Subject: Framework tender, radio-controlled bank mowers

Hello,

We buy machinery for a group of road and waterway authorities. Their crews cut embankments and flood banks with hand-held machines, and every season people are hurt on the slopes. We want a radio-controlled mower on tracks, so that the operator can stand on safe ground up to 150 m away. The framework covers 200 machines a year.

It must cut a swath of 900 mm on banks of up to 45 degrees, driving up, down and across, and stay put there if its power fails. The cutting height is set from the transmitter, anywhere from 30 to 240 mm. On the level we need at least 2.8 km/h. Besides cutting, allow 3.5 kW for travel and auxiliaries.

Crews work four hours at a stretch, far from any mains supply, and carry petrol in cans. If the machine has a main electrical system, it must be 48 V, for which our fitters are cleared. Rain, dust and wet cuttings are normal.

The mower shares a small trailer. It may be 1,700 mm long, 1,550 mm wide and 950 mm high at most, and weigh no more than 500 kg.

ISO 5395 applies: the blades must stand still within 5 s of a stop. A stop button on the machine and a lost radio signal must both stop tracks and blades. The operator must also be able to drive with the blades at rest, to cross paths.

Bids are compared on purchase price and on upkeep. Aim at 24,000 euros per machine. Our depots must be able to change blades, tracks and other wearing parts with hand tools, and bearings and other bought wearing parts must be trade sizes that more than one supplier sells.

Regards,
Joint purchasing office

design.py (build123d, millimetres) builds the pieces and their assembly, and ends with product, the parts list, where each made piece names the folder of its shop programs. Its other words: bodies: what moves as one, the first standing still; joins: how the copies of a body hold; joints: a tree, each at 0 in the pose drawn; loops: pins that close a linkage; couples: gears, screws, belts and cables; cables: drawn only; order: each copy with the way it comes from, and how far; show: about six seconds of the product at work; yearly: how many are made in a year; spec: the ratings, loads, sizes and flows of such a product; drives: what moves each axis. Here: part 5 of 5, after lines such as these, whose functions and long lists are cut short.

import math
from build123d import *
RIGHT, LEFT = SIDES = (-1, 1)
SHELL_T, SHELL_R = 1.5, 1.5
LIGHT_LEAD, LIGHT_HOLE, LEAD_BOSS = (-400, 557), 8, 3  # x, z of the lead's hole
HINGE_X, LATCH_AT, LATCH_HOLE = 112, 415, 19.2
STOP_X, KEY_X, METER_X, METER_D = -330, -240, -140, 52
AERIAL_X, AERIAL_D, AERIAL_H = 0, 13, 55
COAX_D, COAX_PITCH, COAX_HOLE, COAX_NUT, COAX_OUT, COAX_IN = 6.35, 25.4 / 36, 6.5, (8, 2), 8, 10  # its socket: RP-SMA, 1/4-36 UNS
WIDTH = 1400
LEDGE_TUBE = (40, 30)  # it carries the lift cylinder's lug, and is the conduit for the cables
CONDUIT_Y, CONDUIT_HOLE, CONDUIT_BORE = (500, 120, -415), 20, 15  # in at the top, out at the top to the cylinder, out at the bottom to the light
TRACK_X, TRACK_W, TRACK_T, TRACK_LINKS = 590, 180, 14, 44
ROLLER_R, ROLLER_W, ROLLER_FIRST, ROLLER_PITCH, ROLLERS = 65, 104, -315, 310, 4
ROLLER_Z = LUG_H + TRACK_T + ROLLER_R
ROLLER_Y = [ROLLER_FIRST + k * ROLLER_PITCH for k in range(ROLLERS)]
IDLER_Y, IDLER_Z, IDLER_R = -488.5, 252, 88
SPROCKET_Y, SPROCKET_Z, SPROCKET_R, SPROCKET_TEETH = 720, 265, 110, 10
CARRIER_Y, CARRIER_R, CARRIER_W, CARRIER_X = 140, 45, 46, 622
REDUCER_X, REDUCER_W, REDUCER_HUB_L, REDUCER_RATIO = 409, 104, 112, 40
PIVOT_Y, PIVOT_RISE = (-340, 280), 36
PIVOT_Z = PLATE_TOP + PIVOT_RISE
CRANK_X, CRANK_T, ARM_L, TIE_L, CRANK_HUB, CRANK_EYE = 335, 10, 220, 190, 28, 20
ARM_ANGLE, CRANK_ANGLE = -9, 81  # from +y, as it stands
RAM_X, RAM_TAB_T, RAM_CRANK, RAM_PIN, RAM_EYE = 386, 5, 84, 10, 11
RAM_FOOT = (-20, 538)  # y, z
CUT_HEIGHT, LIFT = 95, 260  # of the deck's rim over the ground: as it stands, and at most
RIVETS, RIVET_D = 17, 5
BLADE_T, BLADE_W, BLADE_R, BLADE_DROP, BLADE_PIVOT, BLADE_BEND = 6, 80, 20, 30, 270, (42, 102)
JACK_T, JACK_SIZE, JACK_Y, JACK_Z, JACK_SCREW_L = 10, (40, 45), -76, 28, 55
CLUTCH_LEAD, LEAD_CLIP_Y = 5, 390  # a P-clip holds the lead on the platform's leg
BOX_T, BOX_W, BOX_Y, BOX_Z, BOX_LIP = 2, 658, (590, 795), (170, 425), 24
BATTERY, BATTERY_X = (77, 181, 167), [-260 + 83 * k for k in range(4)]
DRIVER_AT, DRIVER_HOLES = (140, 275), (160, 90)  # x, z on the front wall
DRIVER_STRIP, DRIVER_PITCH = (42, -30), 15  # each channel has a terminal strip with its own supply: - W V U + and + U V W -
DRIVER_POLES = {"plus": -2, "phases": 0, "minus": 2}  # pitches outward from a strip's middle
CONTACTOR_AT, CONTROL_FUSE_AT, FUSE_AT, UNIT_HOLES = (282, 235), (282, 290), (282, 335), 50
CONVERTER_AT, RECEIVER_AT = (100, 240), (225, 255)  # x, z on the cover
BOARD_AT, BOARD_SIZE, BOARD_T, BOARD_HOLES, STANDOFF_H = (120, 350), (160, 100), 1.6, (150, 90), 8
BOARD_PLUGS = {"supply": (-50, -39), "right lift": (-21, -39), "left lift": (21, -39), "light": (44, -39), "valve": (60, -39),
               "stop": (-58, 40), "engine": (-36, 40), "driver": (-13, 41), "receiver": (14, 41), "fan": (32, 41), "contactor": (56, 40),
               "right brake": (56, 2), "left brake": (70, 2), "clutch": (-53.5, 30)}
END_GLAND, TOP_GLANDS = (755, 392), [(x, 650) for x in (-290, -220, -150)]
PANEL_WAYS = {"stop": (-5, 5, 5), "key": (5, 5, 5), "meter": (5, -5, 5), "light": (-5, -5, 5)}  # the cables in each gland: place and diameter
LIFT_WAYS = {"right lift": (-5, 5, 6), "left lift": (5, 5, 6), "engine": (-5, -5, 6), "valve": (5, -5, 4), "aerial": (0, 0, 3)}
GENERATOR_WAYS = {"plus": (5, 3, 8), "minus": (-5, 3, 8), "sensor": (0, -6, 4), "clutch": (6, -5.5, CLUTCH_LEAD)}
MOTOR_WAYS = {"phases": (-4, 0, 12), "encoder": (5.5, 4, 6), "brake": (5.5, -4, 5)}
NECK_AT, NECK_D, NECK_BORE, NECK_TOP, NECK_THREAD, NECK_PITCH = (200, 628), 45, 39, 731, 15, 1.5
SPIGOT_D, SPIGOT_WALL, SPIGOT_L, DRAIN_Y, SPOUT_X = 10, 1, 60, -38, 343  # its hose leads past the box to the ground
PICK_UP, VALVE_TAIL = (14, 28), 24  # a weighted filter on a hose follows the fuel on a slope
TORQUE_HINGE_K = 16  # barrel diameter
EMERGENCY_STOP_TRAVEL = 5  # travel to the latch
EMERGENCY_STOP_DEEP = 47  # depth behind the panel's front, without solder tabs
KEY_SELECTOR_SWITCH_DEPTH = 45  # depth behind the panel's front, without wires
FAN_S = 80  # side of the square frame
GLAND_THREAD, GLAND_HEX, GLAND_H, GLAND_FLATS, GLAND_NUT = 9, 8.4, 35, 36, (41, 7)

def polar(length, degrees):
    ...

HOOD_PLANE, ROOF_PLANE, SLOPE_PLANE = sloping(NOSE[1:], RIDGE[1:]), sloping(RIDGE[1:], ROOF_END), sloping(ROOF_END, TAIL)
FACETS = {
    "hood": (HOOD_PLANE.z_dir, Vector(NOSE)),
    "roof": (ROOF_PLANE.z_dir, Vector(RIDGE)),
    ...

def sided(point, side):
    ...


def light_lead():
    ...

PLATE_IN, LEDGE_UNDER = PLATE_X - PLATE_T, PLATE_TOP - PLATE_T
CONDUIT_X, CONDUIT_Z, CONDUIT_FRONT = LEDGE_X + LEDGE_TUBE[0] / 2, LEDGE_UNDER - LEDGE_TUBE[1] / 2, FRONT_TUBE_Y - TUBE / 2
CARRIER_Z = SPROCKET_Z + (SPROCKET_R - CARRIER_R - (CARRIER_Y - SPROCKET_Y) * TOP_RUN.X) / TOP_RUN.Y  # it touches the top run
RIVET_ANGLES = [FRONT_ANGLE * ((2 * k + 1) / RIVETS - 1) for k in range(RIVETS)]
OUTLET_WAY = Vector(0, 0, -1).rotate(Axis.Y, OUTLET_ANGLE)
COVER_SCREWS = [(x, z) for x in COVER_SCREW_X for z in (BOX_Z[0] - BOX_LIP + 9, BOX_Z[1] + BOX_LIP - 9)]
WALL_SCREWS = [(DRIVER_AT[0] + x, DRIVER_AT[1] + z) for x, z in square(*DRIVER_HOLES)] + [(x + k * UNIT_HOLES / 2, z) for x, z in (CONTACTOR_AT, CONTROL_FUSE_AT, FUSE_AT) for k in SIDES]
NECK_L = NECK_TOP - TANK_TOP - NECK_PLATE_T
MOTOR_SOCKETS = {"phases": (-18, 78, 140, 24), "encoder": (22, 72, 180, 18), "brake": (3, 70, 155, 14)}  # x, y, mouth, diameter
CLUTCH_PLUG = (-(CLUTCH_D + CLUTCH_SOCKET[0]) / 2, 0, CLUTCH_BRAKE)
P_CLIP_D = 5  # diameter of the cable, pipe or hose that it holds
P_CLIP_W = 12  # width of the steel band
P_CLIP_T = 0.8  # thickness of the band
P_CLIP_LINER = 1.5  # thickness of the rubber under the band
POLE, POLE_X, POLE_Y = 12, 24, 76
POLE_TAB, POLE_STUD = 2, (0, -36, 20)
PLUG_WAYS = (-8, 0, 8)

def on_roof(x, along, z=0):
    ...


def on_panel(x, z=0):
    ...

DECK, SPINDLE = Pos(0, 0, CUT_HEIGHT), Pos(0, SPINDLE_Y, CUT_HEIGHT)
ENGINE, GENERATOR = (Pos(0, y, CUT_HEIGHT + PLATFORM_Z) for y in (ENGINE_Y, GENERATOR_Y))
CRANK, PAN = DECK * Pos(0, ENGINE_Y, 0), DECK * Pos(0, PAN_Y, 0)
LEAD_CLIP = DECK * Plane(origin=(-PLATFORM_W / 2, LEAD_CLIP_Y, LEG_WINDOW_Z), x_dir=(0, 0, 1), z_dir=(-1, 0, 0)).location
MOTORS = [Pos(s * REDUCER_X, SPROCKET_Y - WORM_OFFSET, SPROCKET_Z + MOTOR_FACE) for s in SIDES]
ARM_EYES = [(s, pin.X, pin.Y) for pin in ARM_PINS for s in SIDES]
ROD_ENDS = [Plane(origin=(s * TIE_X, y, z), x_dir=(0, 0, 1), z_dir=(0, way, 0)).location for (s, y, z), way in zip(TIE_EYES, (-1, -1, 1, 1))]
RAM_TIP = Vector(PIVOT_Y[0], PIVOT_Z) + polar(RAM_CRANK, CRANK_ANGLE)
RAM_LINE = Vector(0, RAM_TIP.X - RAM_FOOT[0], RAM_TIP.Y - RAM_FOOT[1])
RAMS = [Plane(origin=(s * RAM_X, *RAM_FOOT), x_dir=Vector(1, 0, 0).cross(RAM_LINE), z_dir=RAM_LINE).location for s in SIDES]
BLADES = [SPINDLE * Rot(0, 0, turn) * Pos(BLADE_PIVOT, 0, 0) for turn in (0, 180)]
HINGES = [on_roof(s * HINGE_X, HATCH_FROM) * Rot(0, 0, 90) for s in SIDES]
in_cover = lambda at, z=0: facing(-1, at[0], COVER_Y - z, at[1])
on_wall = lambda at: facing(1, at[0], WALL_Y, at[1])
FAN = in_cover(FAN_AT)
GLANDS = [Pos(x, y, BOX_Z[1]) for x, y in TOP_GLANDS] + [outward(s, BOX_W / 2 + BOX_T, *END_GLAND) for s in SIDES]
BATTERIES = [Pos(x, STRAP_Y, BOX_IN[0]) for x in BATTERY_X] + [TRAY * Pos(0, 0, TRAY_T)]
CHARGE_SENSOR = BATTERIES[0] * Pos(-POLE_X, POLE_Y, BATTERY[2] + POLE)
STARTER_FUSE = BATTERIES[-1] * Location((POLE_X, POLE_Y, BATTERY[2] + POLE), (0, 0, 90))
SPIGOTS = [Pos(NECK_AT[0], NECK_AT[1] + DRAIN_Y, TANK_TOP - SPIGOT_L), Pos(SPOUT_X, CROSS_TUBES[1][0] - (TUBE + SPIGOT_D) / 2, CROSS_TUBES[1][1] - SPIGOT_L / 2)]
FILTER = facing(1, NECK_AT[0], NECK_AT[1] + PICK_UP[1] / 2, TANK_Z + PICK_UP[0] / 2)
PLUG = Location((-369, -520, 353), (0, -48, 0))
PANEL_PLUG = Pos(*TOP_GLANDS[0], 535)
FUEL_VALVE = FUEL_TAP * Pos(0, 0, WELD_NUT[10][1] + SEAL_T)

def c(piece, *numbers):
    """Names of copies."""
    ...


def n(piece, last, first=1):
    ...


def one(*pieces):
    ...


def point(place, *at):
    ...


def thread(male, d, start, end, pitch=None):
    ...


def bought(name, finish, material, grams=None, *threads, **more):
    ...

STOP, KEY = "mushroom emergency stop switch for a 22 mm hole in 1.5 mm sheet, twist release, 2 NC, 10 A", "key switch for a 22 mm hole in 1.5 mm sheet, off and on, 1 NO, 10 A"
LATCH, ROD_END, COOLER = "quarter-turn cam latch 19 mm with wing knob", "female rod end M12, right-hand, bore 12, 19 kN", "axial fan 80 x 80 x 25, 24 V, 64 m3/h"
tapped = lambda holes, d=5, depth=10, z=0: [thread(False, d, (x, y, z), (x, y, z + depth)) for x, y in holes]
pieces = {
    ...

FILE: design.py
    "Latch knob": bought(LATCH, "black paint", "zinc die-cast", 30, thread(False, 5, -16.5, -4.5)),
    "Latch cam": bought(LATCH, "zinc steel", "zinc steel", 18),
    "Latch nut": bought(LATCH, "zinc steel", "zinc steel", 3, thread(False, 19, 0, 3, 1)),
    "Emergency stop body": bought(STOP, "yellow plastic", "pa6", 14, thread(True, 22, -13, -0.5, 1.5)),
    "Emergency stop head": bought(STOP, "red plastic", "pa6", 14),
    "Emergency stop nut": bought(STOP, "grey plastic", "pa6", 4, thread(False, 22, -SHELL_T - 6, -SHELL_T, 1.5)),
    "Emergency stop contacts": bought(STOP, "grey plastic", "pa6", 28),
    "Key switch head": bought(KEY, "black plastic", "pa6", 12, thread(True, 22, -SHELL_T, -16, 1.5)),
    "Key switch lock": bought(KEY, "chrome", "zinc alloy", 24),
    "Key switch nut": bought(KEY, "grey plastic", "pa6", 2.5, thread(False, 22, -SHELL_T, -SHELL_T - 4.8, 1.5)),
    "Key switch contacts": bought(KEY, "grey plastic", "pa6", 20, thread(False, 22, -12, -16, 1.5)),
    "Charge meter": bought("round battery charge meter 48 V, 52 mm, with its nut", "black plastic", "ABS", 60, thread(True, METER_D, 0, -32, 1.5)),
    "Meter nut": bought("round battery charge meter 48 V, 52 mm, with its nut", "black plastic", "ABS", 8, thread(False, METER_D, 0, 8, 1.5)),
}
pieces["Jack lug"]["threads"] = tapped([(0, JACK_Z)], 10, JACK_T)
pieces["Filler neck"]["threads"] = [thread(True, NECK_D, NECK_L - NECK_THREAD, NECK_L, NECK_PITCH)]

# Bodies and joints
X, Y, Z, BACK, DOWNWARD = [1, 0, 0], [0, 1, 0], [0, 0, 1], [0, -1, 0], [0, 0, -1]
ROOF_UP, PANEL_UP = list(ROOF_PLANE.z_dir), list(SLOPE_PLANE.z_dir)
opposite = lambda way: [-v for v in way]
HANDS = [(1, RIGHT, "right"), (2, LEFT, "left")]
bodies, joints, couples, loops, drives = {"chassis": []}, [], [], [], []


def hinge(name, on, copies, at, axis, **more):
    bodies[name] = copies
    joints.append({"name": name, "type": "hinge", "on": on, "moves": name, "at": list(at), "axis": list(axis), **more})


def crank_parts(k):
    return [f"{piece}-{k}" for piece in ("Bell crank", "Circlip", "Arm bush", "Rod end ball", "Tie washer", "Tie bolt", "Tie bolt nut")]


def ram_length(turn):
    return math.dist(RAM_FOOT, tuple(Vector(PIVOT_Y[0], PIVOT_Z) + polar(RAM_CRANK, CRANK_ANGLE + turn))[:2])


ARM_RANGE = [math.degrees(math.asin(math.sin(math.radians(ARM_ANGLE)) + (height - CUT_HEIGHT) / ARM_L)) - ARM_ANGLE for height in (0, LIFT)]
RAM_RANGE = [round(ram_length(turn) - ram_length(0), 1) for turn in ARM_RANGE]

for k, s, hand in HANDS:
    track_joint, belt = f"{hand} track", f"Rubber track-{k}"
    hinge(track_joint, "chassis", [f"{piece}-{k}" for piece in ("Sprocket", "Drive shaft", "Reducer worm wheel", "Drive bearing inner ring")] + [name for piece in ("Drive key", "Drive washer", "Drive bolt") for name in c(piece, 2 * k - 1, 2 * k)],
          (s * TRACK_X, SPROCKET_Y, SPROCKET_Z), X)
    hinge(f"{hand} motor", "chassis", c("Track motor rotor", k) + c("Reducer worm", k), point(MOTORS[k - 1]), Z)
    couples.append({"follows": f"{hand} motor", "drive": track_joint, "ratio": REDUCER_RATIO, "between": [f"Reducer worm-{k}", f"Reducer worm wheel-{k}"], "unit": True})
    # The brake holds 200 N m at the sprocket without the worm's help; 45 degrees of slope ask 165.
    # The reducer bears 140 N m for good up to half speed, and the driver slows the tracks under load so that it takes no more than 1.1 kW.
    drives.append({"joint": track_joint, "by": [f"Track motor stator-{k}", f"Track motor rotor-{k}"], "rated": 140, "peak": 280, "speed": 450, "brake": True})
    wheels = [(f"{hand} roller {i + 1}", f"Track roller-{j}", j, y, ROLLER_Z) for i, y in enumerate(ROLLER_Y) for j in [ROLLERS * (k - 1) + i + 1]]
    for name, copy, j, y, z in wheels + [(f"{hand} idler", f"Idler-{k}", 2 * ROLLERS + k, IDLER_Y, IDLER_Z)]:
        hinge(name, "chassis", [copy, *c("Wheel bearing outer ring", 2 * j - 1, 2 * j)], (s * TRACK_X, y, z), X)
        couples.append({"follows": name, "drive": track_joint, "between": [copy, f"Sprocket-{k}"], "belt": belt})
    hinge(f"{hand} carrier", "chassis", c("Carrier roller", k), (s * CARRIER_X, CARRIER_Y, CARRIER_Z), X)
    couples.append({"follows": f"{hand} carrier", "drive": track_joint, "between": [f"Carrier roller-{k}", f"Sprocket-{k}"], "belt": belt})

hinge("lift arms", "chassis", one("Cross shaft") + n("Cylinder crank", 2) + crank_parts(1) + crank_parts(2), (0, PIVOT_Y[0], PIVOT_Z), X)
hinge("deck", "lift arms", one("Deck top", "Deck doubler", "Deck rim", "Deck front", "Skirt", "Skirt band", "Engine platform", "Engine block", "Engine shroud", "Engine silencer", "Generator stator", "Generator belt", "Spindle housing",
                             "Wave washer", "Pipe flange", "Tail pipe", "Clutch field", "Clutch pan", "Pan rib", "Clip band", "Clip liner", "Clip screw", "Clip nut")
      + [name for piece in ("Deck rail", "Jack lug", "Jack screw", "Jack nut", "Pipe screw", "Spindle bearing outer ring") for name in n(piece, 2)] + n("Cutter belt", 3) + n("Skirt rivet", RIVETS)
      + [name for piece in ("Arm sleeve", "Arm bolt", "Arm washer", "Arm nut", "Platform bolt", "Platform washer", "Platform nut", "Engine bolt", "Generator bolt", "Spindle housing bolt", "Pan nut", "Pan bolt") for name in n(piece, 4)], (0, *ARM_EYES[0][1:]), X)
for k, s, hand in HANDS:
    hinge(f"{hand} rear arm", "chassis", c("Stub shaft", k) + crank_parts(k + 2), (s * CRANK_X, PIVOT_Y[1], PIVOT_Z), X)
    hinge(f"{hand} tie rod", "lift arms", c("Tie rod", k) + c("Rod end body", k, k + 2) + c("Tie rod nut", k, k + 2), point(ROD_ENDS[k - 1]), X)
    hinge(f"{hand} cylinder", "chassis", [f"{piece}-{k}" for piece in ("Lift cylinder housing", "Lift cylinder motor", "Cylinder pin", "Cylinder pin nut")], point(RAMS[k - 1]), X)
    bodies[f"{hand} rod"] = c("Lift cylinder rod", k) + c("Cylinder pin", k + 2) + c("Cylinder pin nut", k + 2)
    joints.append({"name": f"{hand} lift", "type": "slide", "on": f"{hand} cylinder", "moves": f"{hand} rod", "at": point(RAMS[k - 1]), "axis": list(RAM_LINE.normalized()), "range": RAM_RANGE})
    loops += [{"between": [f"{hand} rod", "lift arms"], "at": [s * RAM_X, RAM_TIP.X, RAM_TIP.Y], "axis": X},
              {"between": [f"{hand} tie rod", f"{hand} rear arm"], "at": point(ROD_ENDS[k + 1]), "axis": X},
              {"between": [f"{hand} rear arm", "deck"], "at": [s * CRANK_X, *ARM_EYES[2][1:]], "axis": X}]
    drives.append({"joint": f"{hand} lift", "by": [f"Lift cylinder housing-{k}", f"Lift cylinder rod-{k}"], "rated": 6000, "peak": 6000, "speed": 5})

hinge("engine", "deck", one("Engine crankshaft", "Crank pulley", "Clutch rotor", "Clutch pulley", "Crank washer", "Crank bolt"), point(ENGINE), DOWNWARD)
hinge("generator", "deck", one("Generator rotor", "Generator pulley", "Generator washer", "Generator pulley bolt"), point(GENERATOR), DOWNWARD)
# Tips run at 94 m/s. The blades are matched in pairs and balanced with their holder.
hinge("cutter", "deck", one("Spindle", "Spindle pulley", "Pulley spacer", "Blade holder", "Holder hub", "Wrap cup")
      + [name for piece in ("Spindle bearing inner ring", "Spindle key", "Spindle washer", "Spindle bolt", "Blade sleeve", "Blade bolt", "Blade nut") for name in n(piece, 2)], point(SPINDLE), DOWNWARD)
for k, place in enumerate(BLADES, 1):
    hinge(f"blade {k}", "cutter", c("Blade", k), point(place, 0, 0, BLADE_DROP), Z)
couples += [{"follows": "cutter", "drive": "engine", "between": one("Spindle pulley", "Clutch pulley"), "belt": "Cutter belt-1"},
            {"follows": "generator", "drive": "engine", "between": one("Generator pulley", "Crank pulley"), "belt": "Generator belt-1"}]
hinge("hatch", "chassis", one("Hatch lid", "Latch barrel", "Latch nut") + n("Hinge moving leaf", 2) + n("Hinge screw", 8, 5) + n("Hinge nut", 8, 5), point(HINGES[0], 0, 0, TORQUE_HINGE_K / 2), X,
      range=[0, 180], after={"latch": 90}, holds_by=one("Hinge fixed leaf", "Hinge moving leaf"))
hinge("latch", "hatch", one("Latch knob", "Latch cam", "Latch screw"), point(on_roof(0, LATCH_AT)), ROOF_UP, range=[0, 90], holds_by=one("Latch barrel", "Latch knob"))
hinge("fan", "chassis", one("Fan rotor"), point(FAN), Y)
hinge("key", "chassis", one("Key switch lock"), point(on_panel(KEY_X)), PANEL_UP, range=[-90, 0], holds_by=one("Key switch head", "Key switch lock"))
bodies["stop button"] = one("Emergency stop head")
joints.append({"name": "stop button", "type": "slide", "on": "chassis", "moves": "stop button", "at": point(on_panel(STOP_X)), "axis": opposite(PANEL_UP), "range": [0, EMERGENCY_STOP_TRAVEL],
               "holds_by": one("Emergency stop body", "Emergency stop head")})
drives.append({"joint": "engine", "by": one("Engine block", "Engine crankshaft"), "rated": 43, "peak": 45, "speed": 19200})

# Joins, and the order of assembly. Welds are MAG fillets; the shell's and the tank's seams are TIG; mesh and hatch frame are tacked.
joins = []


def join(kind, copies, *hosts):
    joins.extend([copy, host, kind] for copy in copies for host in hosts)


def put(copies, way=None, travel=60, **more):
    return {"put": copies, **({"from": list(way), "travel": travel} if way else {}), **more}


def group(name, *steps):
    return {"group": name, "steps": list(steps)}


def bearing(name, k):
    return [f"{name} bearing inner ring-{k}", f"{name} bearing outer ring-{k}"]


def wheel_steps(wheel, axle_copy, j, out):
    join("press", c("Wheel bearing outer ring", 2 * j - 1, 2 * j), wheel)
    join("snap", c("Axle circlip", 2 * j - 1, 2 * j), axle_copy)
    return [put([wheel]), put(bearing("Wheel", 2 * j - 1), out), put(bearing("Wheel", 2 * j), opposite(out)), put([axle_copy], out, 130),
            put(c("Axle circlip", 2 * j - 1), out, 30), put(c("Axle circlip", 2 * j), opposite(out), 30)]


frames, running_gear, track_drives, arms, lift = [], [], [], [], []
for k, s, hand in HANDS:
    out, back, plate = [s, 0, 0], [-s, 0, 0], f"{hand.title()} side plate-1"
    this = lambda piece: c(piece, k)
    outriggers, brackets, fender_nuts = c("Outrigger", 2 * k - 1, 2 * k), n("Fender bracket", 3 * k, 3 * k - 2), c("Fender nut", 2 * k - 1, 2 * k)
    join("weld", this("Ledge tube") + this("Sill") + outriggers + brackets + fender_nuts + this("Cylinder lug") + n("Cross tube", 2) + one("Front tube"), plate)
    join("weld", this("Ledge tube"), "Cross tube-1")
    join("weld", this("Sill") + outriggers, f"Track beam-{k}")
    join("weld", this("Sill") + [plate], f"Sill cap-{k}")
    join("weld", outriggers, f"Outrigger cap-{k}")
    join("weld", outriggers + this("Tension plate") + this("Pinch nut"), f"Tension guide-{k}")
    frames.append(group(f"{hand} frame", put([plate]), put(fender_nuts, back, 90), put(this("Ledge tube"), back), put(this("Cylinder lug"), Z), put(this("Sill"), out), put(this("Sill cap"), out),
                        put(this("Track beam"), out), put(outriggers, out, 170), put(this("Outrigger cap"), out),
                        put(this("Tension guide"), Z, 200), put(this("Tension plate"), Z, 200), put(this("Pinch nut"), Z, 160), put(brackets, out, 200)))
    for j in range(ROLLERS * (k - 1) + 1, ROLLERS * k + 1):
        running_gear += [group(f"roller {j}", *wheel_steps(f"Track roller-{j}", f"Roller axle-{j}", j, out)), put([f"@roller {j}"], DOWNWARD, 130),
                         put(c("Axle bolt", 2 * j - 1), out, 40), put(c("Axle bolt", 2 * j), back, 40)]
    j, cheeks = 2 * ROLLERS + k, c("Idler cheek", 2 * k - 1, 2 * k)
    join("weld", cheeks + this("Tension slider"), f"Idler yoke-{k}")
    join("weld", this("Slider cap"), f"Tension slider-{k}")
    running_gear += [group(f"{hand} idler", *wheel_steps(f"Idler-{k}", f"Idler axle-{k}", j, out)),
                     group(f"{hand} fork", put(this("Idler yoke")), put(this("Tension slider"), Y), put(this("Slider cap"), Y), put(cheeks, BACK), put([f"@{hand} idler"], BACK, 130),
                           put(c("Axle bolt", 2 * j - 1), out, 40), put(c("Axle bolt", 2 * j), back, 40)),
                     put([f"@{hand} fork"], BACK, 260), put(this("Carrier axle"), out, 200), put(c("Carrier bolt", 2 * k - 1), back, 40), put(this("Carrier roller"), out),
                     put(this("Carrier washer"), out, 30), put(c("Carrier bolt", 2 * k), out, 40)]
    track_drives += [group(f"{hand} reducer", put(this("Reducer case") + this("Reducer worm wheel") + this("Reducer worm")), put(c("Reducer spacer", 2 * k - 1), out), put(c("Reducer spacer", 2 * k), back)),
                     put([f"@{hand} reducer"], Y, 220),
                     group(f"{hand} shaft", put(this("Drive shaft")), put(c("Drive key", 2 * k - 1), Y, 30)), put([f"@{hand} shaft"], out, 320),
                     put(c("Drive washer", 2 * k - 1), back, 50), put(c("Drive bolt", 2 * k - 1), back, 60),
                     put(this("Bearing housing"), out, 190), put(n("Housing screw", 4 * k, 4 * k - 3), out, 180),
                     put(this("Reducer shim"), Y, 150), put(n("Reducer bolt", 4 * k, 4 * k - 3), back, 60), put(bearing("Drive", k), out, 130),
                     put(c("Drive key", 2 * k), Y, 90), put(this("Sprocket"), out, 130), put(c("Drive washer", 2 * k), out), put(c("Drive bolt", 2 * k), out),
                     put(this("Track motor stator") + this("Track motor rotor"), Z, 230), put(n("Motor screw", 4 * k, 4 * k - 3), Z, 255),
                     put(this("Rubber track"), in_place="wound"),  # endless: it is laid over the sprocket and worked on with the idler drawn back
                     group(f"{hand} tension screw", put(this("Tension screw")), put(this("Tension nut"), BACK, 140)), put([f"@{hand} tension screw"], path=[[0, 125, 0], [s * 200, 0, 0]]), put(this("Pinch bolt"), Z, 22)]
    for j in (k, k + 2):
        join("press", c("Pivot bush", 2 * j - 1, 2 * j), f"Pivot block-{j}")
        join("press", c("Arm bush", j), f"Bell crank-{j}")
        arms.append(group(f"block {j}", put(c("Pivot block", j)), put(c("Pivot bush", 2 * j - 1), opposite(X), 30), put(c("Pivot bush", 2 * j), X, 30)))
    join("weld", this("Bell crank") + this("Cylinder crank"), "Cross shaft-1")
    join("weld", c("Bell crank", k + 2), f"Stub shaft-{k}")
    join("snap", this("Circlip"), "Cross shaft-1")
    join("snap", c("Circlip", k + 2), f"Stub shaft-{k}")
    arms += [group(f"{hand} rear arm", put(this("Stub shaft")), put(c("Bell crank", k + 2), back), put(c("Arm bush", k + 2), back, 30), put([f"@block {k + 2}"], out, 70), put(c("Circlip", k + 2), out, 20)),
             put([f"@{hand} rear arm"], Z, 150)]
    lift += [put(c("Arm sleeve", k, k + 2), out, 20), put(c("Arm bolt", k, k + 2), back, 50),
             *[put(c(piece, k, k + 2), path=[[s * way, 0, 0], [0, 0, 220]]) for piece, way in (("Arm washer", 18), ("Arm nut", 15))],
             put(this("Lift cylinder housing") + this("Lift cylinder motor") + this("Lift cylinder rod"), path=[[0, -6, 0], [0, 0, 160]]),
             put(c("Cylinder pin", k, k + 2), out, 120), put(c("Cylinder pin nut", k, k + 2), path=[[-s * 15, 0, 0], [0, 0, 150]]),
             group(f"{hand} tie rod", put(this("Tie rod")), put(this("Tie rod nut"), BACK), put(c("Tie rod nut", k + 2), Y),
                   put(this("Rod end body") + this("Rod end ball"), BACK), put(c("Rod end body", k + 2) + c("Rod end ball", k + 2), Y)),
             put(c("Tie washer", k, k + 2), out), put([f"@{hand} tie rod"], Z), put(c("Tie bolt", k, k + 2), out), put(c("Tie bolt nut", k, k + 2), back, 40)]

front_arms = [put(one("Cross shaft"))]
for k, s, hand in HANDS:
    front_arms += [put(c("Bell crank", k), [s, 0, 0], 140), put(c("Cylinder crank", k), [s, 0, 0], 90)]
for k, s, hand in HANDS:
    front_arms += [put(c("Arm bush", k), [-s, 0, 0], 30), put([f"@block {k}"], [s, 0, 0], 70), put(c("Circlip", k), [s, 0, 0], 20)]

join("weld", n("Box end", 2) + n("Cross tube", 2), "Control box-1")  # the ends are set from the side plates by a gauge; shims take up the rest
join("press", n("Cover clinch nut", len(COVER_SCREWS)) + n("Tank stud", 4), "Control box-1")
join("weld", one("Battery tray"), "Front tube-1")
join("weld", c("Drain spigot", 2), "Cross tube-2")
join("glue", one("Cover gasket"), "Box cover-1")
join("glue", one("Battery frame"), "Control box-1")
join("snap", n("Conduit grommet", 3), "Ledge tube-1")
join("snap", c("Conduit grommet", 4, 5), "Ledge tube-2")
join("press", n("Standoff", 6), "Box cover-1")
join("glue", one("Receiver"), "Box cover-1")  # it sits on foam tape
join("weld", one("Deck doubler", "Deck rim", "Deck front") + n("Deck rail", 2) + n("Jack lug", 2) + n("Pan nut", 4), "Deck top-1")
join("weld", one("Pan rib"), "Clutch pan-1")
join("weld", one("Deck rim"), "Deck front-1")
join("weld", one("Holder hub", "Wrap cup"), "Blade holder-1")
join("press", c("Spindle bearing outer ring", 2), "Spindle housing-1")
join("weld", one("Tail pipe"), "Pipe flange-1")
join("weld", one("Tank base", "Neck plate", "Outlet nut") + n("Tank end", 2), "Tank shell-1")
join("weld", one("Filler neck", "Spill cup", "Drain spigot"), "Neck plate-1")
join("weld", n("Tank end", 2), "Tank base-1")
join("weld", n("Shell shoulder", 2), "Hood-1", "Roof-1")
join("weld", one("Roof", "Vent mesh") + n("Light bezel", 2), "Hood-1")

for k, s, hand in HANDS:
    join("weld", one("Roof") + c("Shell cheek", k) + c("Shell shoulder", k), f"{hand.title()} shell side-1")
    join("weld", one("Hood"), f"Shell cheek-{k}")
    join("weld", c("Fender nose", k), f"{hand.title()} fender-1")
join("weld", one("Hatch frame"), "Roof-1")
join("weld", n("Shell nut", 3), "Right shell side-1")
join("weld", n("Shell nut", 6, 4), "Left shell side-1")
join("glue", one("LED strip"), "Hood-1")
for k in (1, 2):
    join("glue", c("Light bezel", k) + one("Light diffuser"), f"Diffuser bond-{k}")  # elastic polyurethane, on primer

order = [
    *frames, put(["@right frame"]), put(n("Cross tube", 2), X, 130), put(["@left frame"], X, 130), put(one("Front tube"), Z, 130),
    put(one("Battery tray"), Z, 130), put(c("Drain spigot", 2), BACK),
    group("box", put(one("Control box")), put(n("Tank stud", 4), path=[[0, 0, -20], [0, 220, 0]]), put(c("Box end", 1), opposite(X)), put(c("Box end", 2), X)), put(["@box"], Y, 230),
    *[put(c("Cover clinch nut", *range(k, len(COVER_SCREWS) + 1, 2)), path=[[0, -10, 0], [0, 0, s * 70]]) for k, s in zip((1, 2), SIDES)],
    *[put([f"Gland-{k}", f"{name} gland insert-1"], Z) for k, name in enumerate(("Panel", "Lift", "Generator"), 1)], put(n("Gland nut", 3), path=[[0, 0, -15], [0, 220, 0]]),
    *[step for k, s, hand in HANDS for step in (put(c("Gland", k + 3) + c("Motor gland insert", k), path=[[s * 15, 0, 0], [0, 120, 0]]), put(c("Gland nut", k + 3), path=[[-s * 15, 0, 0], [0, 120, 0]]))],
    *running_gear, *track_drives,
    put(c("Conduit grommet", 1, 2, 4, 5), Z, 30), put(c("Conduit grommet", 3), DOWNWARD, 30),
    put(one("Motor driver", "Contactor", "Main fuse", "Control fuse"), Y, 230), put(n("Wall screw", len(WALL_SCREWS)), BACK, 20),
    put(one("Battery frame"), path=[[0, 0, 2], [0, 230, 0]]), group("first battery", put(one("Battery")), put(one("Charge sensor"), Z), put(one("Pole bolt"), Z)), put(["@first battery"], path=[[0, 0, 8], [0, 280, 0]]),
    put(n("Battery", 4, 2), path=[[0, 0, 8], [0, 280, 0]]), *[put([copy], path=[[0, 0, 20], [70, 0, 0], [0, 200, 0]]) for copy in one("Battery pad", "Battery strap")], put(n("Strap bolt", 2), DOWNWARD, 260),
    group("cover", put(one("Box cover")), put(n("Standoff", 6), Y, 20), put(one("Cover gasket"), BACK), put(one("Relay board"), BACK), put(n("Board screw", 6), BACK, 20),
          put(one("Converter", "Receiver"), BACK), put(n("Converter screw", 2), Y, 20),
          put(one("Fan frame", "Fan rotor"), BACK), put(n("Filter louvre", 2), Y), put(n("Fan screw", 4) + n("Louvre screw", 4), Y), put(n("Fan nut", 4) + n("Louvre nut", 4), BACK, 20)),
    put(["@cover"], Y), put(n("Cover screw", len(COVER_SCREWS)), Y, 20),
    *arms, group("front arms", *front_arms), put(["@front arms"], Z, 150), put(n("Block bolt", 8), DOWNWARD, 22),
    put(c("Battery", 5), Z, 120), put(one("Tray pad"), Z), put(one("Tray strap"), Z), put(n("Strap bolt", 4, 3), DOWNWARD, 260), put(one("Starter fuse"), Z), put(c("Pole bolt", 2), Z),
    group("spindle", put(one("Spindle housing")), put(one("Wave washer"), DOWNWARD), put(bearing("Spindle", 1), DOWNWARD), put(one("Spindle"), Z, 130), put(bearing("Spindle", 2), Z), put(one("Pulley spacer"), Z), put(n("Spindle key", 2), X)),
    group("power unit", put(one("Engine platform")), put(one("Clip band", "Clip liner"), opposite(X)), put(one("Clip screw"), opposite(X)), put(one("Clip nut"), X),
          put(one("Generator stator", "Generator rotor"), Z, 100), put(n("Generator bolt", 4), DOWNWARD, 100),
          put(one("Engine block", "Engine shroud", "Engine silencer", "Engine crankshaft"), Z, 100), put(n("Engine bolt", 4), DOWNWARD, 100),
          group("tail pipe", put(one("Pipe flange")), put(one("Tail pipe"), OUTLET_WAY)), put(["@tail pipe"], OUTLET_WAY), put(n("Pipe screw", 2), OUTLET_WAY),
          put(one("Generator pulley"), DOWNWARD, 100),
          put(one("Generator washer"), DOWNWARD, 80), put(one("Generator pulley bolt"), DOWNWARD, 80),
          put(one("Crank pulley"), DOWNWARD, 100), put(one("Generator belt"), in_place="wound"),  # endless: it goes on from below with the generator slid forward
          put(one("Clutch rotor", "Clutch pulley", "Clutch field"), DOWNWARD, 100), put(one("Crank washer"), DOWNWARD, 80), put(one("Crank bolt"), DOWNWARD, 80)),
    group("cutter bar", put(one("Blade holder")), put(one("Holder hub"), Z), put(one("Wrap cup"), Z), put(n("Blade sleeve", 2), DOWNWARD), put(n("Blade", 2), DOWNWARD), put(n("Blade bolt", 2), DOWNWARD), put(n("Blade nut", 2), Z)),
    group("deck", put(one("Deck top")), put(one("Deck doubler"), DOWNWARD), put(one("Deck rim"), Z, 110), put(one("Deck front"), BACK, 250), put(n("Deck rail", 2) + n("Jack lug", 2) + n("Pan nut", 4), Z),
          put(one("Skirt"), BACK, 250), put(one("Skirt band"), BACK, 250),
          *[put(c("Skirt rivet", k), polar(1, angle - 90), 30) for k, angle in enumerate(RIVET_ANGLES, 1)],
          put(["@spindle"], Z, 120), put(n("Spindle housing bolt", 4), DOWNWARD, 110), put(one("Spindle pulley"), Z), put(c("Spindle washer", 2), Z), put(c("Spindle bolt", 2), Z),
          put(["@power unit"], Z, 260), put(n("Platform bolt", 4), DOWNWARD, 110), put(n("Platform washer", 4), Z, 30), put(n("Platform nut", 4), Z, 30),
          *[put([belt], in_place="wound") for belt in n("Cutter belt", 3)],  # the belts are endless: they go round the clutch through the deck's hole and over the spindle pulley, with the platform slid forward
          group("clutch pan", put(one("Clutch pan")), put(one("Pan rib"), Z)), put(["@clutch pan"], DOWNWARD, 120), put(n("Pan bolt", 4), DOWNWARD, 120),
          group("jack screws", put(c("Jack screw", 1)), put(c("Jack nut", 1), Y)), put(["@jack screws"], BACK), group("left jack screw", put(c("Jack screw", 2)), put(c("Jack nut", 2), Y)), put(["@left jack screw"], BACK),
          put(["@cutter bar"], DOWNWARD, 100), put(c("Spindle washer", 1), DOWNWARD), put(c("Spindle bolt", 1), DOWNWARD, 80)),
    put(["@deck"], DOWNWARD, 650), *lift,  # the deck stands on the floor and the chassis is lowered over it
    group("tank", put(one("Tank shell")), put(one("Neck plate"), Z), put(one("Filler neck"), Z), put(one("Spill cup"), Z, 180), put(one("Drain spigot"), BACK),
          put(one("Outlet nut"), BACK), put(c("Tank end", 1), opposite(X)), put(c("Tank end", 2), X), put(one("Tank base"), DOWNWARD),
          put(one("Outlet seal ring", "Outlet seal lip"), BACK), put(one("Fuel valve"), BACK), put(one("Fuel filter"), Z, 330)),  # its hose is fished up through the neck
    put(["@tank"], Z, 250), put(n("Tank nut", 4), Z, 150), put(one("Panel plug"), Z),
    *[group(f"{hand} fender", put(one(f"{hand.title()} fender")), put(c("Fender nose", k), BACK)) for k, s, hand in HANDS], put(["@right fender"], Z, 300), put(["@left fender"], Z, 300),
    put(n("Fender bolt", 4), Z, 250),
    group("shell", put(one("Hood")), put(one("Vent mesh"), opposite(HOOD_PLANE.z_dir), 300), put(one("Roof"), Y), put(one("Hatch frame"), opposite(ROOF_UP), 450),
          put(n("Shell shoulder", 2), Z, 160), group("right side", put(one("Right shell side")), put(n("Shell nut", 3), X, 180)), put(["@right side"], opposite(X), 200),
          group("left side", put(one("Left shell side")), put(n("Shell nut", 6, 4), opposite(X), 180)), put(["@left side"], X, 200), put(n("Shell cheek", 2), BACK, 140), put(n("Light bezel", 2), BACK, 110),
          put(one("LED strip"), BACK, 120), put(c("Diffuser bond", 1), BACK, 120), put(one("Light diffuser"), BACK, 120), put(c("Diffuser bond", 2), BACK, 120),
          group("lid", put(one("Hatch lid")), *[put([f"Hinge {part}-{k}" for part in ("fixed leaf", "moving leaf", "pin")], ROOF_UP) for k in (1, 2)],
                put(n("Hinge screw", 8, 5), ROOF_UP), put(n("Hinge nut", 8, 5), opposite(ROOF_UP))),
          put(["@lid"], ROOF_UP), put(n("Hinge screw", 4), ROOF_UP), put(n("Hinge nut", 4), opposite(ROOF_UP), 450),
          put(one("Latch barrel", "Latch knob"), ROOF_UP), *[put([copy], opposite(ROOF_UP), 450) for copy in one("Latch nut", "Latch cam", "Latch screw")],
          put(one("Emergency stop body", "Emergency stop head"), PANEL_UP, 80), put(one("Key switch head", "Key switch lock"), PANEL_UP, 80), put(one("Charge meter"), PANEL_UP, 80),
          put(one("Emergency stop nut", "Key switch nut", "Meter nut", "Coax socket"), opposite(PANEL_UP), 420), put(one("Emergency stop contacts", "Key switch contacts"), opposite(PANEL_UP), 420),
          put(one("Aerial nut"), PANEL_UP, 80), put(one("Aerial"), PANEL_UP, 80)),
    put(["@shell"], Z, 350), put(n("Shell bolt", 6), DOWNWARD, 22), put(one("Filler cap"), Z, 130), put(one("Light plug"), BACK, 160),
]


def cable(d, finish, *spots, body="chassis"):
    """spots: (x, y, z), or (x, y, z, way), each after the name of its body where that changes; without a way it runs on from the spot before to the next."""
    found = []
    for spot in spots:
        if isinstance(spot, str):
            body = spot
        else:
            found.append((body, Vector(*spot[:3]), spot[3] if len(spot) > 3 else None))
    along = lambda k: ((found[k + 1][1] - found[k][1]).normalized() if k + 1 < len(found) else Vector()) + ((found[k][1] - found[k - 1][1]).normalized() if k else Vector())
    return {"d": d, "finish": f"{finish} rubber", "through": [[on, list(at), list(way or along(k).normalized())] for k, (on, at, way) in enumerate(found)]}


def port(place, at, way):
    """A spot on a placed piece, and the cable's way there, both in the piece's coordinates."""
    return (*point(place, *at), point(Rot(*place.orientation), *way))


def from_board(name):
    """Straight out of one of the board's plugs."""
    return [port(in_cover(BOARD_AT, STANDOFF_H - BOX_T + BOARD_T), (*BOARD_PLUGS[name], z), Z) for z in (0, 18)]


def pole(battery, side, face, way):
    """On one face of a battery's plus (1) or minus (-1) pole."""
    return port(BATTERIES[battery], Vector(side * POLE_X, POLE_Y, BATTERY[2] + POLE / 2) + Vector(face) * POLE / 2, way)


def through(gland, way):
    """Out of the box through one way of a gland's insert."""
    return [port(GLANDS[gland], (*way[:2], z), Z) for z in (-GLAND_THREAD - 1, GLAND_H + 1)]


def rise(gland, way, reach=25):
    """From over the batteries up through one of the top glands."""
    x, y, z, _ = through(gland, way)[0]
    return [(x, y + reach, z - reach, BACK), *through(gland, way)]


def over_batteries(gland, way, y, z, reach=25):
    return [(20, y, z, WEST), (TOP_GLANDS[gland][0] + way[0] + 45, y, z, WEST), *rise(gland, way, reach)]


def conduit(side, dx, mouth):
    """Down into a ledge tube, forward, and out of its second or third hole."""
    x, top, end, way, bend = side * (CONDUIT_X + dx), LEDGE_UNDER, CONDUIT_Y[mouth], 1 if mouth == 1 else -1, 21
    wall = CONDUIT_Z + way * LEDGE_TUBE[1] / 2
    return [(x, CONDUIT_Y[0] + 30, top + 30, BACK), (x, CONDUIT_Y[0], top, DOWNWARD), (x, CONDUIT_Y[0] - bend, top - bend, BACK), (x, end + bend, wall - way * bend, BACK), (x, end, wall, [0, 0, way])]


def plugged(d, way, before, after):
    """The two halves of a cable that the panel plug parts."""
    spots = [port(PANEL_PLUG, (PLUG_WAYS[way], 0, z), Z) for z in (-23, 0, 23)]
    return [cable(d, "black", *before, *spots[:2]), cable(d, "black", *spots[1:], *after)]


WEST = opposite(X)
DRIVER, CONTACTOR, FUSE, CONTROL_FUSE = map(on_wall, (DRIVER_AT, CONTACTOR_AT, FUSE_AT, CONTROL_FUSE_AT))
CONVERTER, RECEIVER = in_cover(CONVERTER_AT), in_cover(RECEIVER_AT)
terminal = lambda side, name, way: port(DRIVER, (-side * (DRIVER_STRIP[0] + DRIVER_POLES[name] * DRIVER_PITCH), DRIVER_STRIP[1], 70), way)
FUSE_IN, FUSE_OUT = ((x, 0, 40) for x in (25, -25))
socket = lambda k, name: port(MOTORS[k], MOTOR_SOCKETS[name][:3], Z)
sensor_stud = lambda way: port(CHARGE_SENSOR, Vector(POLE_STUD) + Vector(way) * 4, way)

# Rails. 48 V: four batteries of 12 V 20 Ah in series and the main fuse of 125 A; behind it the generator (56 V, 62 A), the control fuse of 15 A, and the contactor with the motor driver (2 x 40 A, 80 A peak); cables of 16 mm2.
# Each of the driver's channels has its plus from the contactor and its minus from the pack; the converter returns to the left channel's minus. A motor's cable is drawn to V, without its cores to U and W
# All of the pack's current passes the sensor on its minus pole, by which the generator's regulator holds the charge to 6 A.
# 24 V, 15 A: the converter, switched on by the key, feeds the relay board; the charge meter takes the 48 V from behind the key. 5 V, 0.5 A, made on the board: controller, receiver, potentiometers.
# 12 V, 120 A: a fifth battery, for the starter alone, through a fuse of 150 A; the engine's own coil charges it.
# Track motors: three phases (3 x 6 mm2) and an encoder cable each from the driver, which takes two pulse channels from the board. Their brakes, 24 V 0.5 A each, are lifted by K7 and close without power.
# Lift cylinders: 24 V 4 A each, reversed at rest by K1 and K2 and ramped by the transistor Q1, with the potentiometer in the same cable. Engine: K3 pulls in its starter, K4 frees its ignition and opens the fuel valve.
# K5 closes the contactor, K6 switches the light, and the fan runs with the board. The stop button carries the supply of the brakes, of all relay coils and of Q1's gate: pressed, it brakes tracks and blades, and stops lift and engine.
# Blade clutch: 24 V 1.7 A through the stop button, ramped in by the transistor Q3 on a channel of the radio. It is off while the starter runs, on loss of signal and after any stop; without current it brakes the blades.
cables = [
    *[cable(8, "red", pole(k, 1, X, X), pole(k + 1, -1, WEST, X)) for k in range(3)],
    cable(8, "red", pole(3, 1, X, X), (75, 728, 372), (200, 692, 372, X), (252, 672, 346), port(FUSE, FUSE_IN, DOWNWARD)),
    cable(8, "red", port(FUSE, FUSE_OUT, Z), (301, 712, 285, DOWNWARD), port(CONTACTOR, (-13, 0, 76), DOWNWARD)),
    cable(8, "red", port(CONTACTOR, (13, 0, 76), Z), (210, 722, 218, WEST), terminal(LEFT, "plus", DOWNWARD)),
    cable(8, "red", port(CONTACTOR, (13, 0, 76), Z), (210, 740, 196, WEST), terminal(RIGHT, "plus", DOWNWARD)),
    cable(8, "black", sensor_stud(X), (-200, 735, 364, X), (10, 735, 364, X), (94, 714, 317, DOWNWARD), terminal(RIGHT, "minus", DOWNWARD)),
    cable(8, "black", terminal(RIGHT, "minus", (0, -0.6, 0.8)), (140, 698, 212, X), terminal(LEFT, "minus", (0, 0.6, -0.8))),
    # generator and starter
    cable(8, "red", port(FUSE, FUSE_OUT, Z), (270, 690, 390), (20, 712, 410, WEST), (-100, 708, 392, WEST), *rise(2, GENERATOR_WAYS["plus"], 28), (-138, 600, 580, BACK), (-138, 487, 540, DOWNWARD), "deck", port(GENERATOR, (-53.8, 12, 138), X)),
    cable(8, "black", sensor_stud(BACK), (-245, 694, 373, X), (-200, 708, 382, X), *rise(2, GENERATOR_WAYS["minus"], 28), (-155, 595, 590, BACK), (-153, 465, 540, DOWNWARD), "deck", port(GENERATOR, (-53.8, -12, 138), X)),
    cable(4, "grey", port(CHARGE_SENSOR, (0, POLE_STUD[1] - 16, 6), BACK), (-262, 672, 362), (-190, 644, 375, X), *through(2, GENERATOR_WAYS["sensor"]), (-146, 590, 555, BACK), (-118, 470, 530, DOWNWARD), "deck", port(GENERATOR, (-55, 0, 138), X)),
    cable(8, "red", port(STARTER_FUSE, Vector(POLE_STUD) + Vector(0, -4, 0), BACK), (-278, -200, 655), (-280, 60, 560), (-262, 235, 480), "deck", port(ENGINE, (-168, 40, 110), X)),
    cable(8, "black", pole(4, -1, Y, Y), (-302, -415, 650, Y), (-298, -200, 635), (-296, 60, 535), (-275, 235, 450), "deck", port(ENGINE, (-168, 40, 80), X)),
    # track motors, encoders and brakes
    cable(12, "orange", terminal(LEFT, "phases", Z), (239, 734, 309), *through(4, MOTOR_WAYS["phases"]), (408, 748, 435, Z), socket(1, "phases")),
    cable(12, "orange", terminal(RIGHT, "phases", Z), (81, 761, 315, Z), (10, 748, 392, WEST), *through(3, MOTOR_WAYS["phases"]), socket(0, "phases")),
    cable(6, "grey", port(DRIVER, (-65, 25, 68), Z), (250, 735, 375), *through(4, MOTOR_WAYS["encoder"]), (425, 754, 455), socket(1, "encoder")),
    cable(6, "grey", port(DRIVER, (65, 25, 68), Z), (60, 715, 360), (0, 761, 404, WEST), *through(3, MOTOR_WAYS["encoder"]), (-402, 764, 425, Z), (-388, 745, 480), socket(0, "encoder")),
    cable(5, "black", *from_board("left brake"), (215, 750, 352, X), (270, 762, 372), *through(4, MOTOR_WAYS["brake"]), (432, 745, 435, Z), socket(1, "brake")),
    cable(5, "black", *from_board("right brake"), (140, 738, 385), (60, 752, 412), (-20, 768, 412, WEST), *through(3, MOTOR_WAYS["brake"]), (-386, 758, 420, Z), (-398, 736, 470), socket(0, "brake")),
    # in the box; what leads to the cover has a loop, so that the cover comes off far enough to pull its plugs
    cable(4, "red", port(FUSE, FUSE_OUT, Z), (307, 655, 312.5, DOWNWARD), port(CONTROL_FUSE, FUSE_OUT, DOWNWARD)),
    cable(4, "red", port(CONTROL_FUSE, FUSE_IN, Z), (262, 690, 300), (290, 740, 265, DOWNWARD), (255, 750, 195, WEST), (185, 770, 205), port(CONVERTER, (37, -15, 12), WEST)),
    cable(4, "black", terminal(LEFT, "minus", Z), (190, 725, 255), (140, 752, 225, DOWNWARD), (180, 750, 190, X), (222, 748, 215, Z), (185, 770, 240), port(CONVERTER, (37, 0, 12), WEST)),
    cable(7, "black", *from_board("supply"), (70, 747, 311, BACK), (95, 722, 307, X), (120, 750, 304, Y), port(CONVERTER, (0, 37, 14), BACK)),
    cable(4, "grey", *from_board("driver"), (125, 735, 398), (185, 715, 385, X), (215, 712, 348, DOWNWARD), (175, 710, 312, WEST), port(DRIVER, (0, 25, 68), DOWNWARD)),
    cable(4, "grey", *from_board("receiver"), (200, 745, 350), (243, 748, 280), port(RECEIVER, (18, 0, 9), DOWNWARD)),
    cable(4, "black", *from_board("contactor"), (200, 735, 380), (245, 715, 330), (240, 700, 225), (280, 642, 187, BACK), port(CONTACTOR, (0, -26, 30), Y)),
    cable(3, "black", *from_board("fan"), (205, 762, 345), (240, 782, 305, X), port(FAN, (0, -FAN_S / 2, 1.5), Y)),
    # the panel; its plug and the aerial's socket are reached through the hatch
    cable(3, "black", port(RECEIVER, (0, -13, 7), BACK), (212, 764, 218), (185, 738, 260), (115, 718, 345), *over_batteries(1, LIFT_WAYS["aerial"], 702, 392, 22), (-195, 640, 545), (-80, 600, 615),
          port(on_panel(AERIAL_X), (0, 0, -COAX_IN), Z)),
    *plugged(5, 0, [*from_board("stop"), *over_batteries(0, PANEL_WAYS["stop"], 738, 410)], [(-312, 612, 588, BACK), (-324, 584, 612, Z), port(on_panel(STOP_X), (5, 0, -EMERGENCY_STOP_DEEP), Z)]),
    *plugged(5, 1, [port(CONVERTER, (-37, 15, 12), WEST), (40, 745, 290), (42, 735, 360), *over_batteries(0, PANEL_WAYS["key"], 730, 410)[1:]],
             [(-265, 612, 588, BACK), (-243, 585, 614, Z), port(on_panel(KEY_X), (0, 0, -KEY_SELECTOR_SWITCH_DEPTH), Z)]),
    *plugged(5, 2, [port(CONVERTER, (-37, -15, 12), WEST), (38, 745, 250), (55, 722, 345), *over_batteries(0, PANEL_WAYS["meter"], 714, 402, 30)],
             [(-230, 615, 598), (-160, 592, 612), port(on_panel(METER_X), (0, 0, -32), Z)]),
    # lift cylinders, engine, fuel and blade clutch
    cable(6, "black", *from_board("right lift"), (70, 742, 350), *over_batteries(1, LIFT_WAYS["right lift"], 736, 382), (-265, 605, 505), (-350, 570, 475), *conduit(RIGHT, -3, 1), (-387, 95, 530),
          "right cylinder", port(RAMS[0], (-41.4, 0, 7), Z)),
    cable(6, "black", *from_board("left lift"), (85, 735, 350), *over_batteries(1, LIFT_WAYS["left lift"], 728, 382), (-200, 605, 500, BACK), (-110, 552, 422, X), (280, 552, 422, X), (355, 562, 455, X), *conduit(LEFT, 0, 1), (387, 95, 530),
          "left cylinder", port(RAMS[1], (-41.4, 0, 7), Z)),
    cable(6, "black", *from_board("engine"), *over_batteries(1, LIFT_WAYS["engine"], 720, 396, 32), (-215, 570, 600, BACK), (-150, 430, 510), "deck", port(ENGINE, (-59, 102.2, 130), (0.5, -0.87, 0))),
    cable(4, "black", *from_board("valve"), (110, 725, 360), *over_batteries(1, LIFT_WAYS["valve"], 712, 378, 32), (-195, 610, 495, BACK), (-110, 580, 490, X), port(FUEL_VALVE, (-11, 32, 13), X)),
    cable(CLUTCH_LEAD, "black", *from_board("clutch"), (50, 730, 372), (20, 700, 372, WEST), (-95, 680, 376, WEST), *rise(2, GENERATOR_WAYS["clutch"]), (-172, 600, 560, BACK), (-200, 500, 500, DOWNWARD), (-195, 480, 340),
          "deck", *[port(LEAD_CLIP, (0, y, P_CLIP_D / 2 + P_CLIP_LINER + P_CLIP_T), BACK) for y in (P_CLIP_W, -P_CLIP_W)], (-165, 330, 271), (-115, 245, 268), port(CRANK, CLUTCH_PLUG, DOWNWARD)),
    cable(10, "black", port(FUEL_VALVE, (28, 0, 13), X), (200, 525, 480, BACK), (235, 370, 550), (245, 157, 450), "deck", (205, 27, 433), port(ENGINE, (140, -235, 110), WEST)),
    cable(8, "black", port(FUEL_VALVE, (0, 0, -VALVE_TAIL), DOWNWARD), (110, 668, 437), (158, 712, 434, X), (200, 670, 434, BACK), port(FILTER, (0, 0, 0), DOWNWARD)),
    cable(10, "black", port(SPIGOTS[0], (0, 0, 0), DOWNWARD), (240, 584, 468, X), (300, 584, 468, X), (SPOUT_X, 603, 410, DOWNWARD), (SPOUT_X, 603, 300, DOWNWARD), port(SPIGOTS[1], (0, 0, SPIGOT_L), DOWNWARD)),
    # the light: its spare length hangs in loops under the nose
    cable(5, "black", *from_board("light"), (100, 730, 365), *over_batteries(0, PANEL_WAYS["light"], 722, 390, 32), (-315, 605, 492), (-370, 572, 470), *conduit(RIGHT, 3, 2),
          (-388, -440, 370), (-367, -462, 390), (-380, -468, 440), (-435, -476, 440), (-453, -480, 390), (-432, -480, 358), (-401, -480, 349), (-371, -480, 371), (-363, -484, 415),
          (-345, -505, 445), (-324, -520, 415), (-319, -520, 360), (-330, -520, 331), port(PLUG, (0, 0, -23), Z), port(PLUG, (0, 0, 0), Z)),
    cable(5, "black", port(PLUG, (0, 0, 0), Z), port(PLUG, (0, 0, 23), Z), (-392, -520, 410), (-388, -532, 520), (*(light_lead() - sided(FACETS["cheek"][0], RIGHT) * LEAD_BOSS), list(sided(FACETS["cheek"][0], RIGHT)))),
]

lifts = lambda at: {"right lift": at, "left lift": at}
tracks = lambda right, left: {"right track": right, "left track": left}
product = {
    "name": "Tracked robotic lawn mower, radio-controlled, 900 mm",
    "yearly": 200,
    "pieces": pieces,
    "bodies": bodies,
    "joins": joins,
    "joints": joints,
    "loops": loops,
    "couples": couples,
    "drives": drives,
    "cables": cables,
    "order": order,
    "show": [
        {"move": {**lifts(-15), "engine": 720}, "light": True, "seconds": 1},
        {"move": {**tracks(360, 360), "engine": 2520, "fan": 1440}, "seconds": 2.5, "steady": True},
        {"move": {**lifts(RAM_RANGE[1]), "engine": 3240}, "seconds": 1.5},
        {"move": tracks(540, 180), "seconds": 1},
    ],
    "spec": {"size": [1520, WIDTH, 850], "grams": 360000, "volts": 48, "watts": 3500,
             "loads": [{"joint": "right track", "newton_metres": 280}, {"joint": "right lift", "newtons": 6000}, {"joint": "cutter", "newton_metres": 69}]},
}
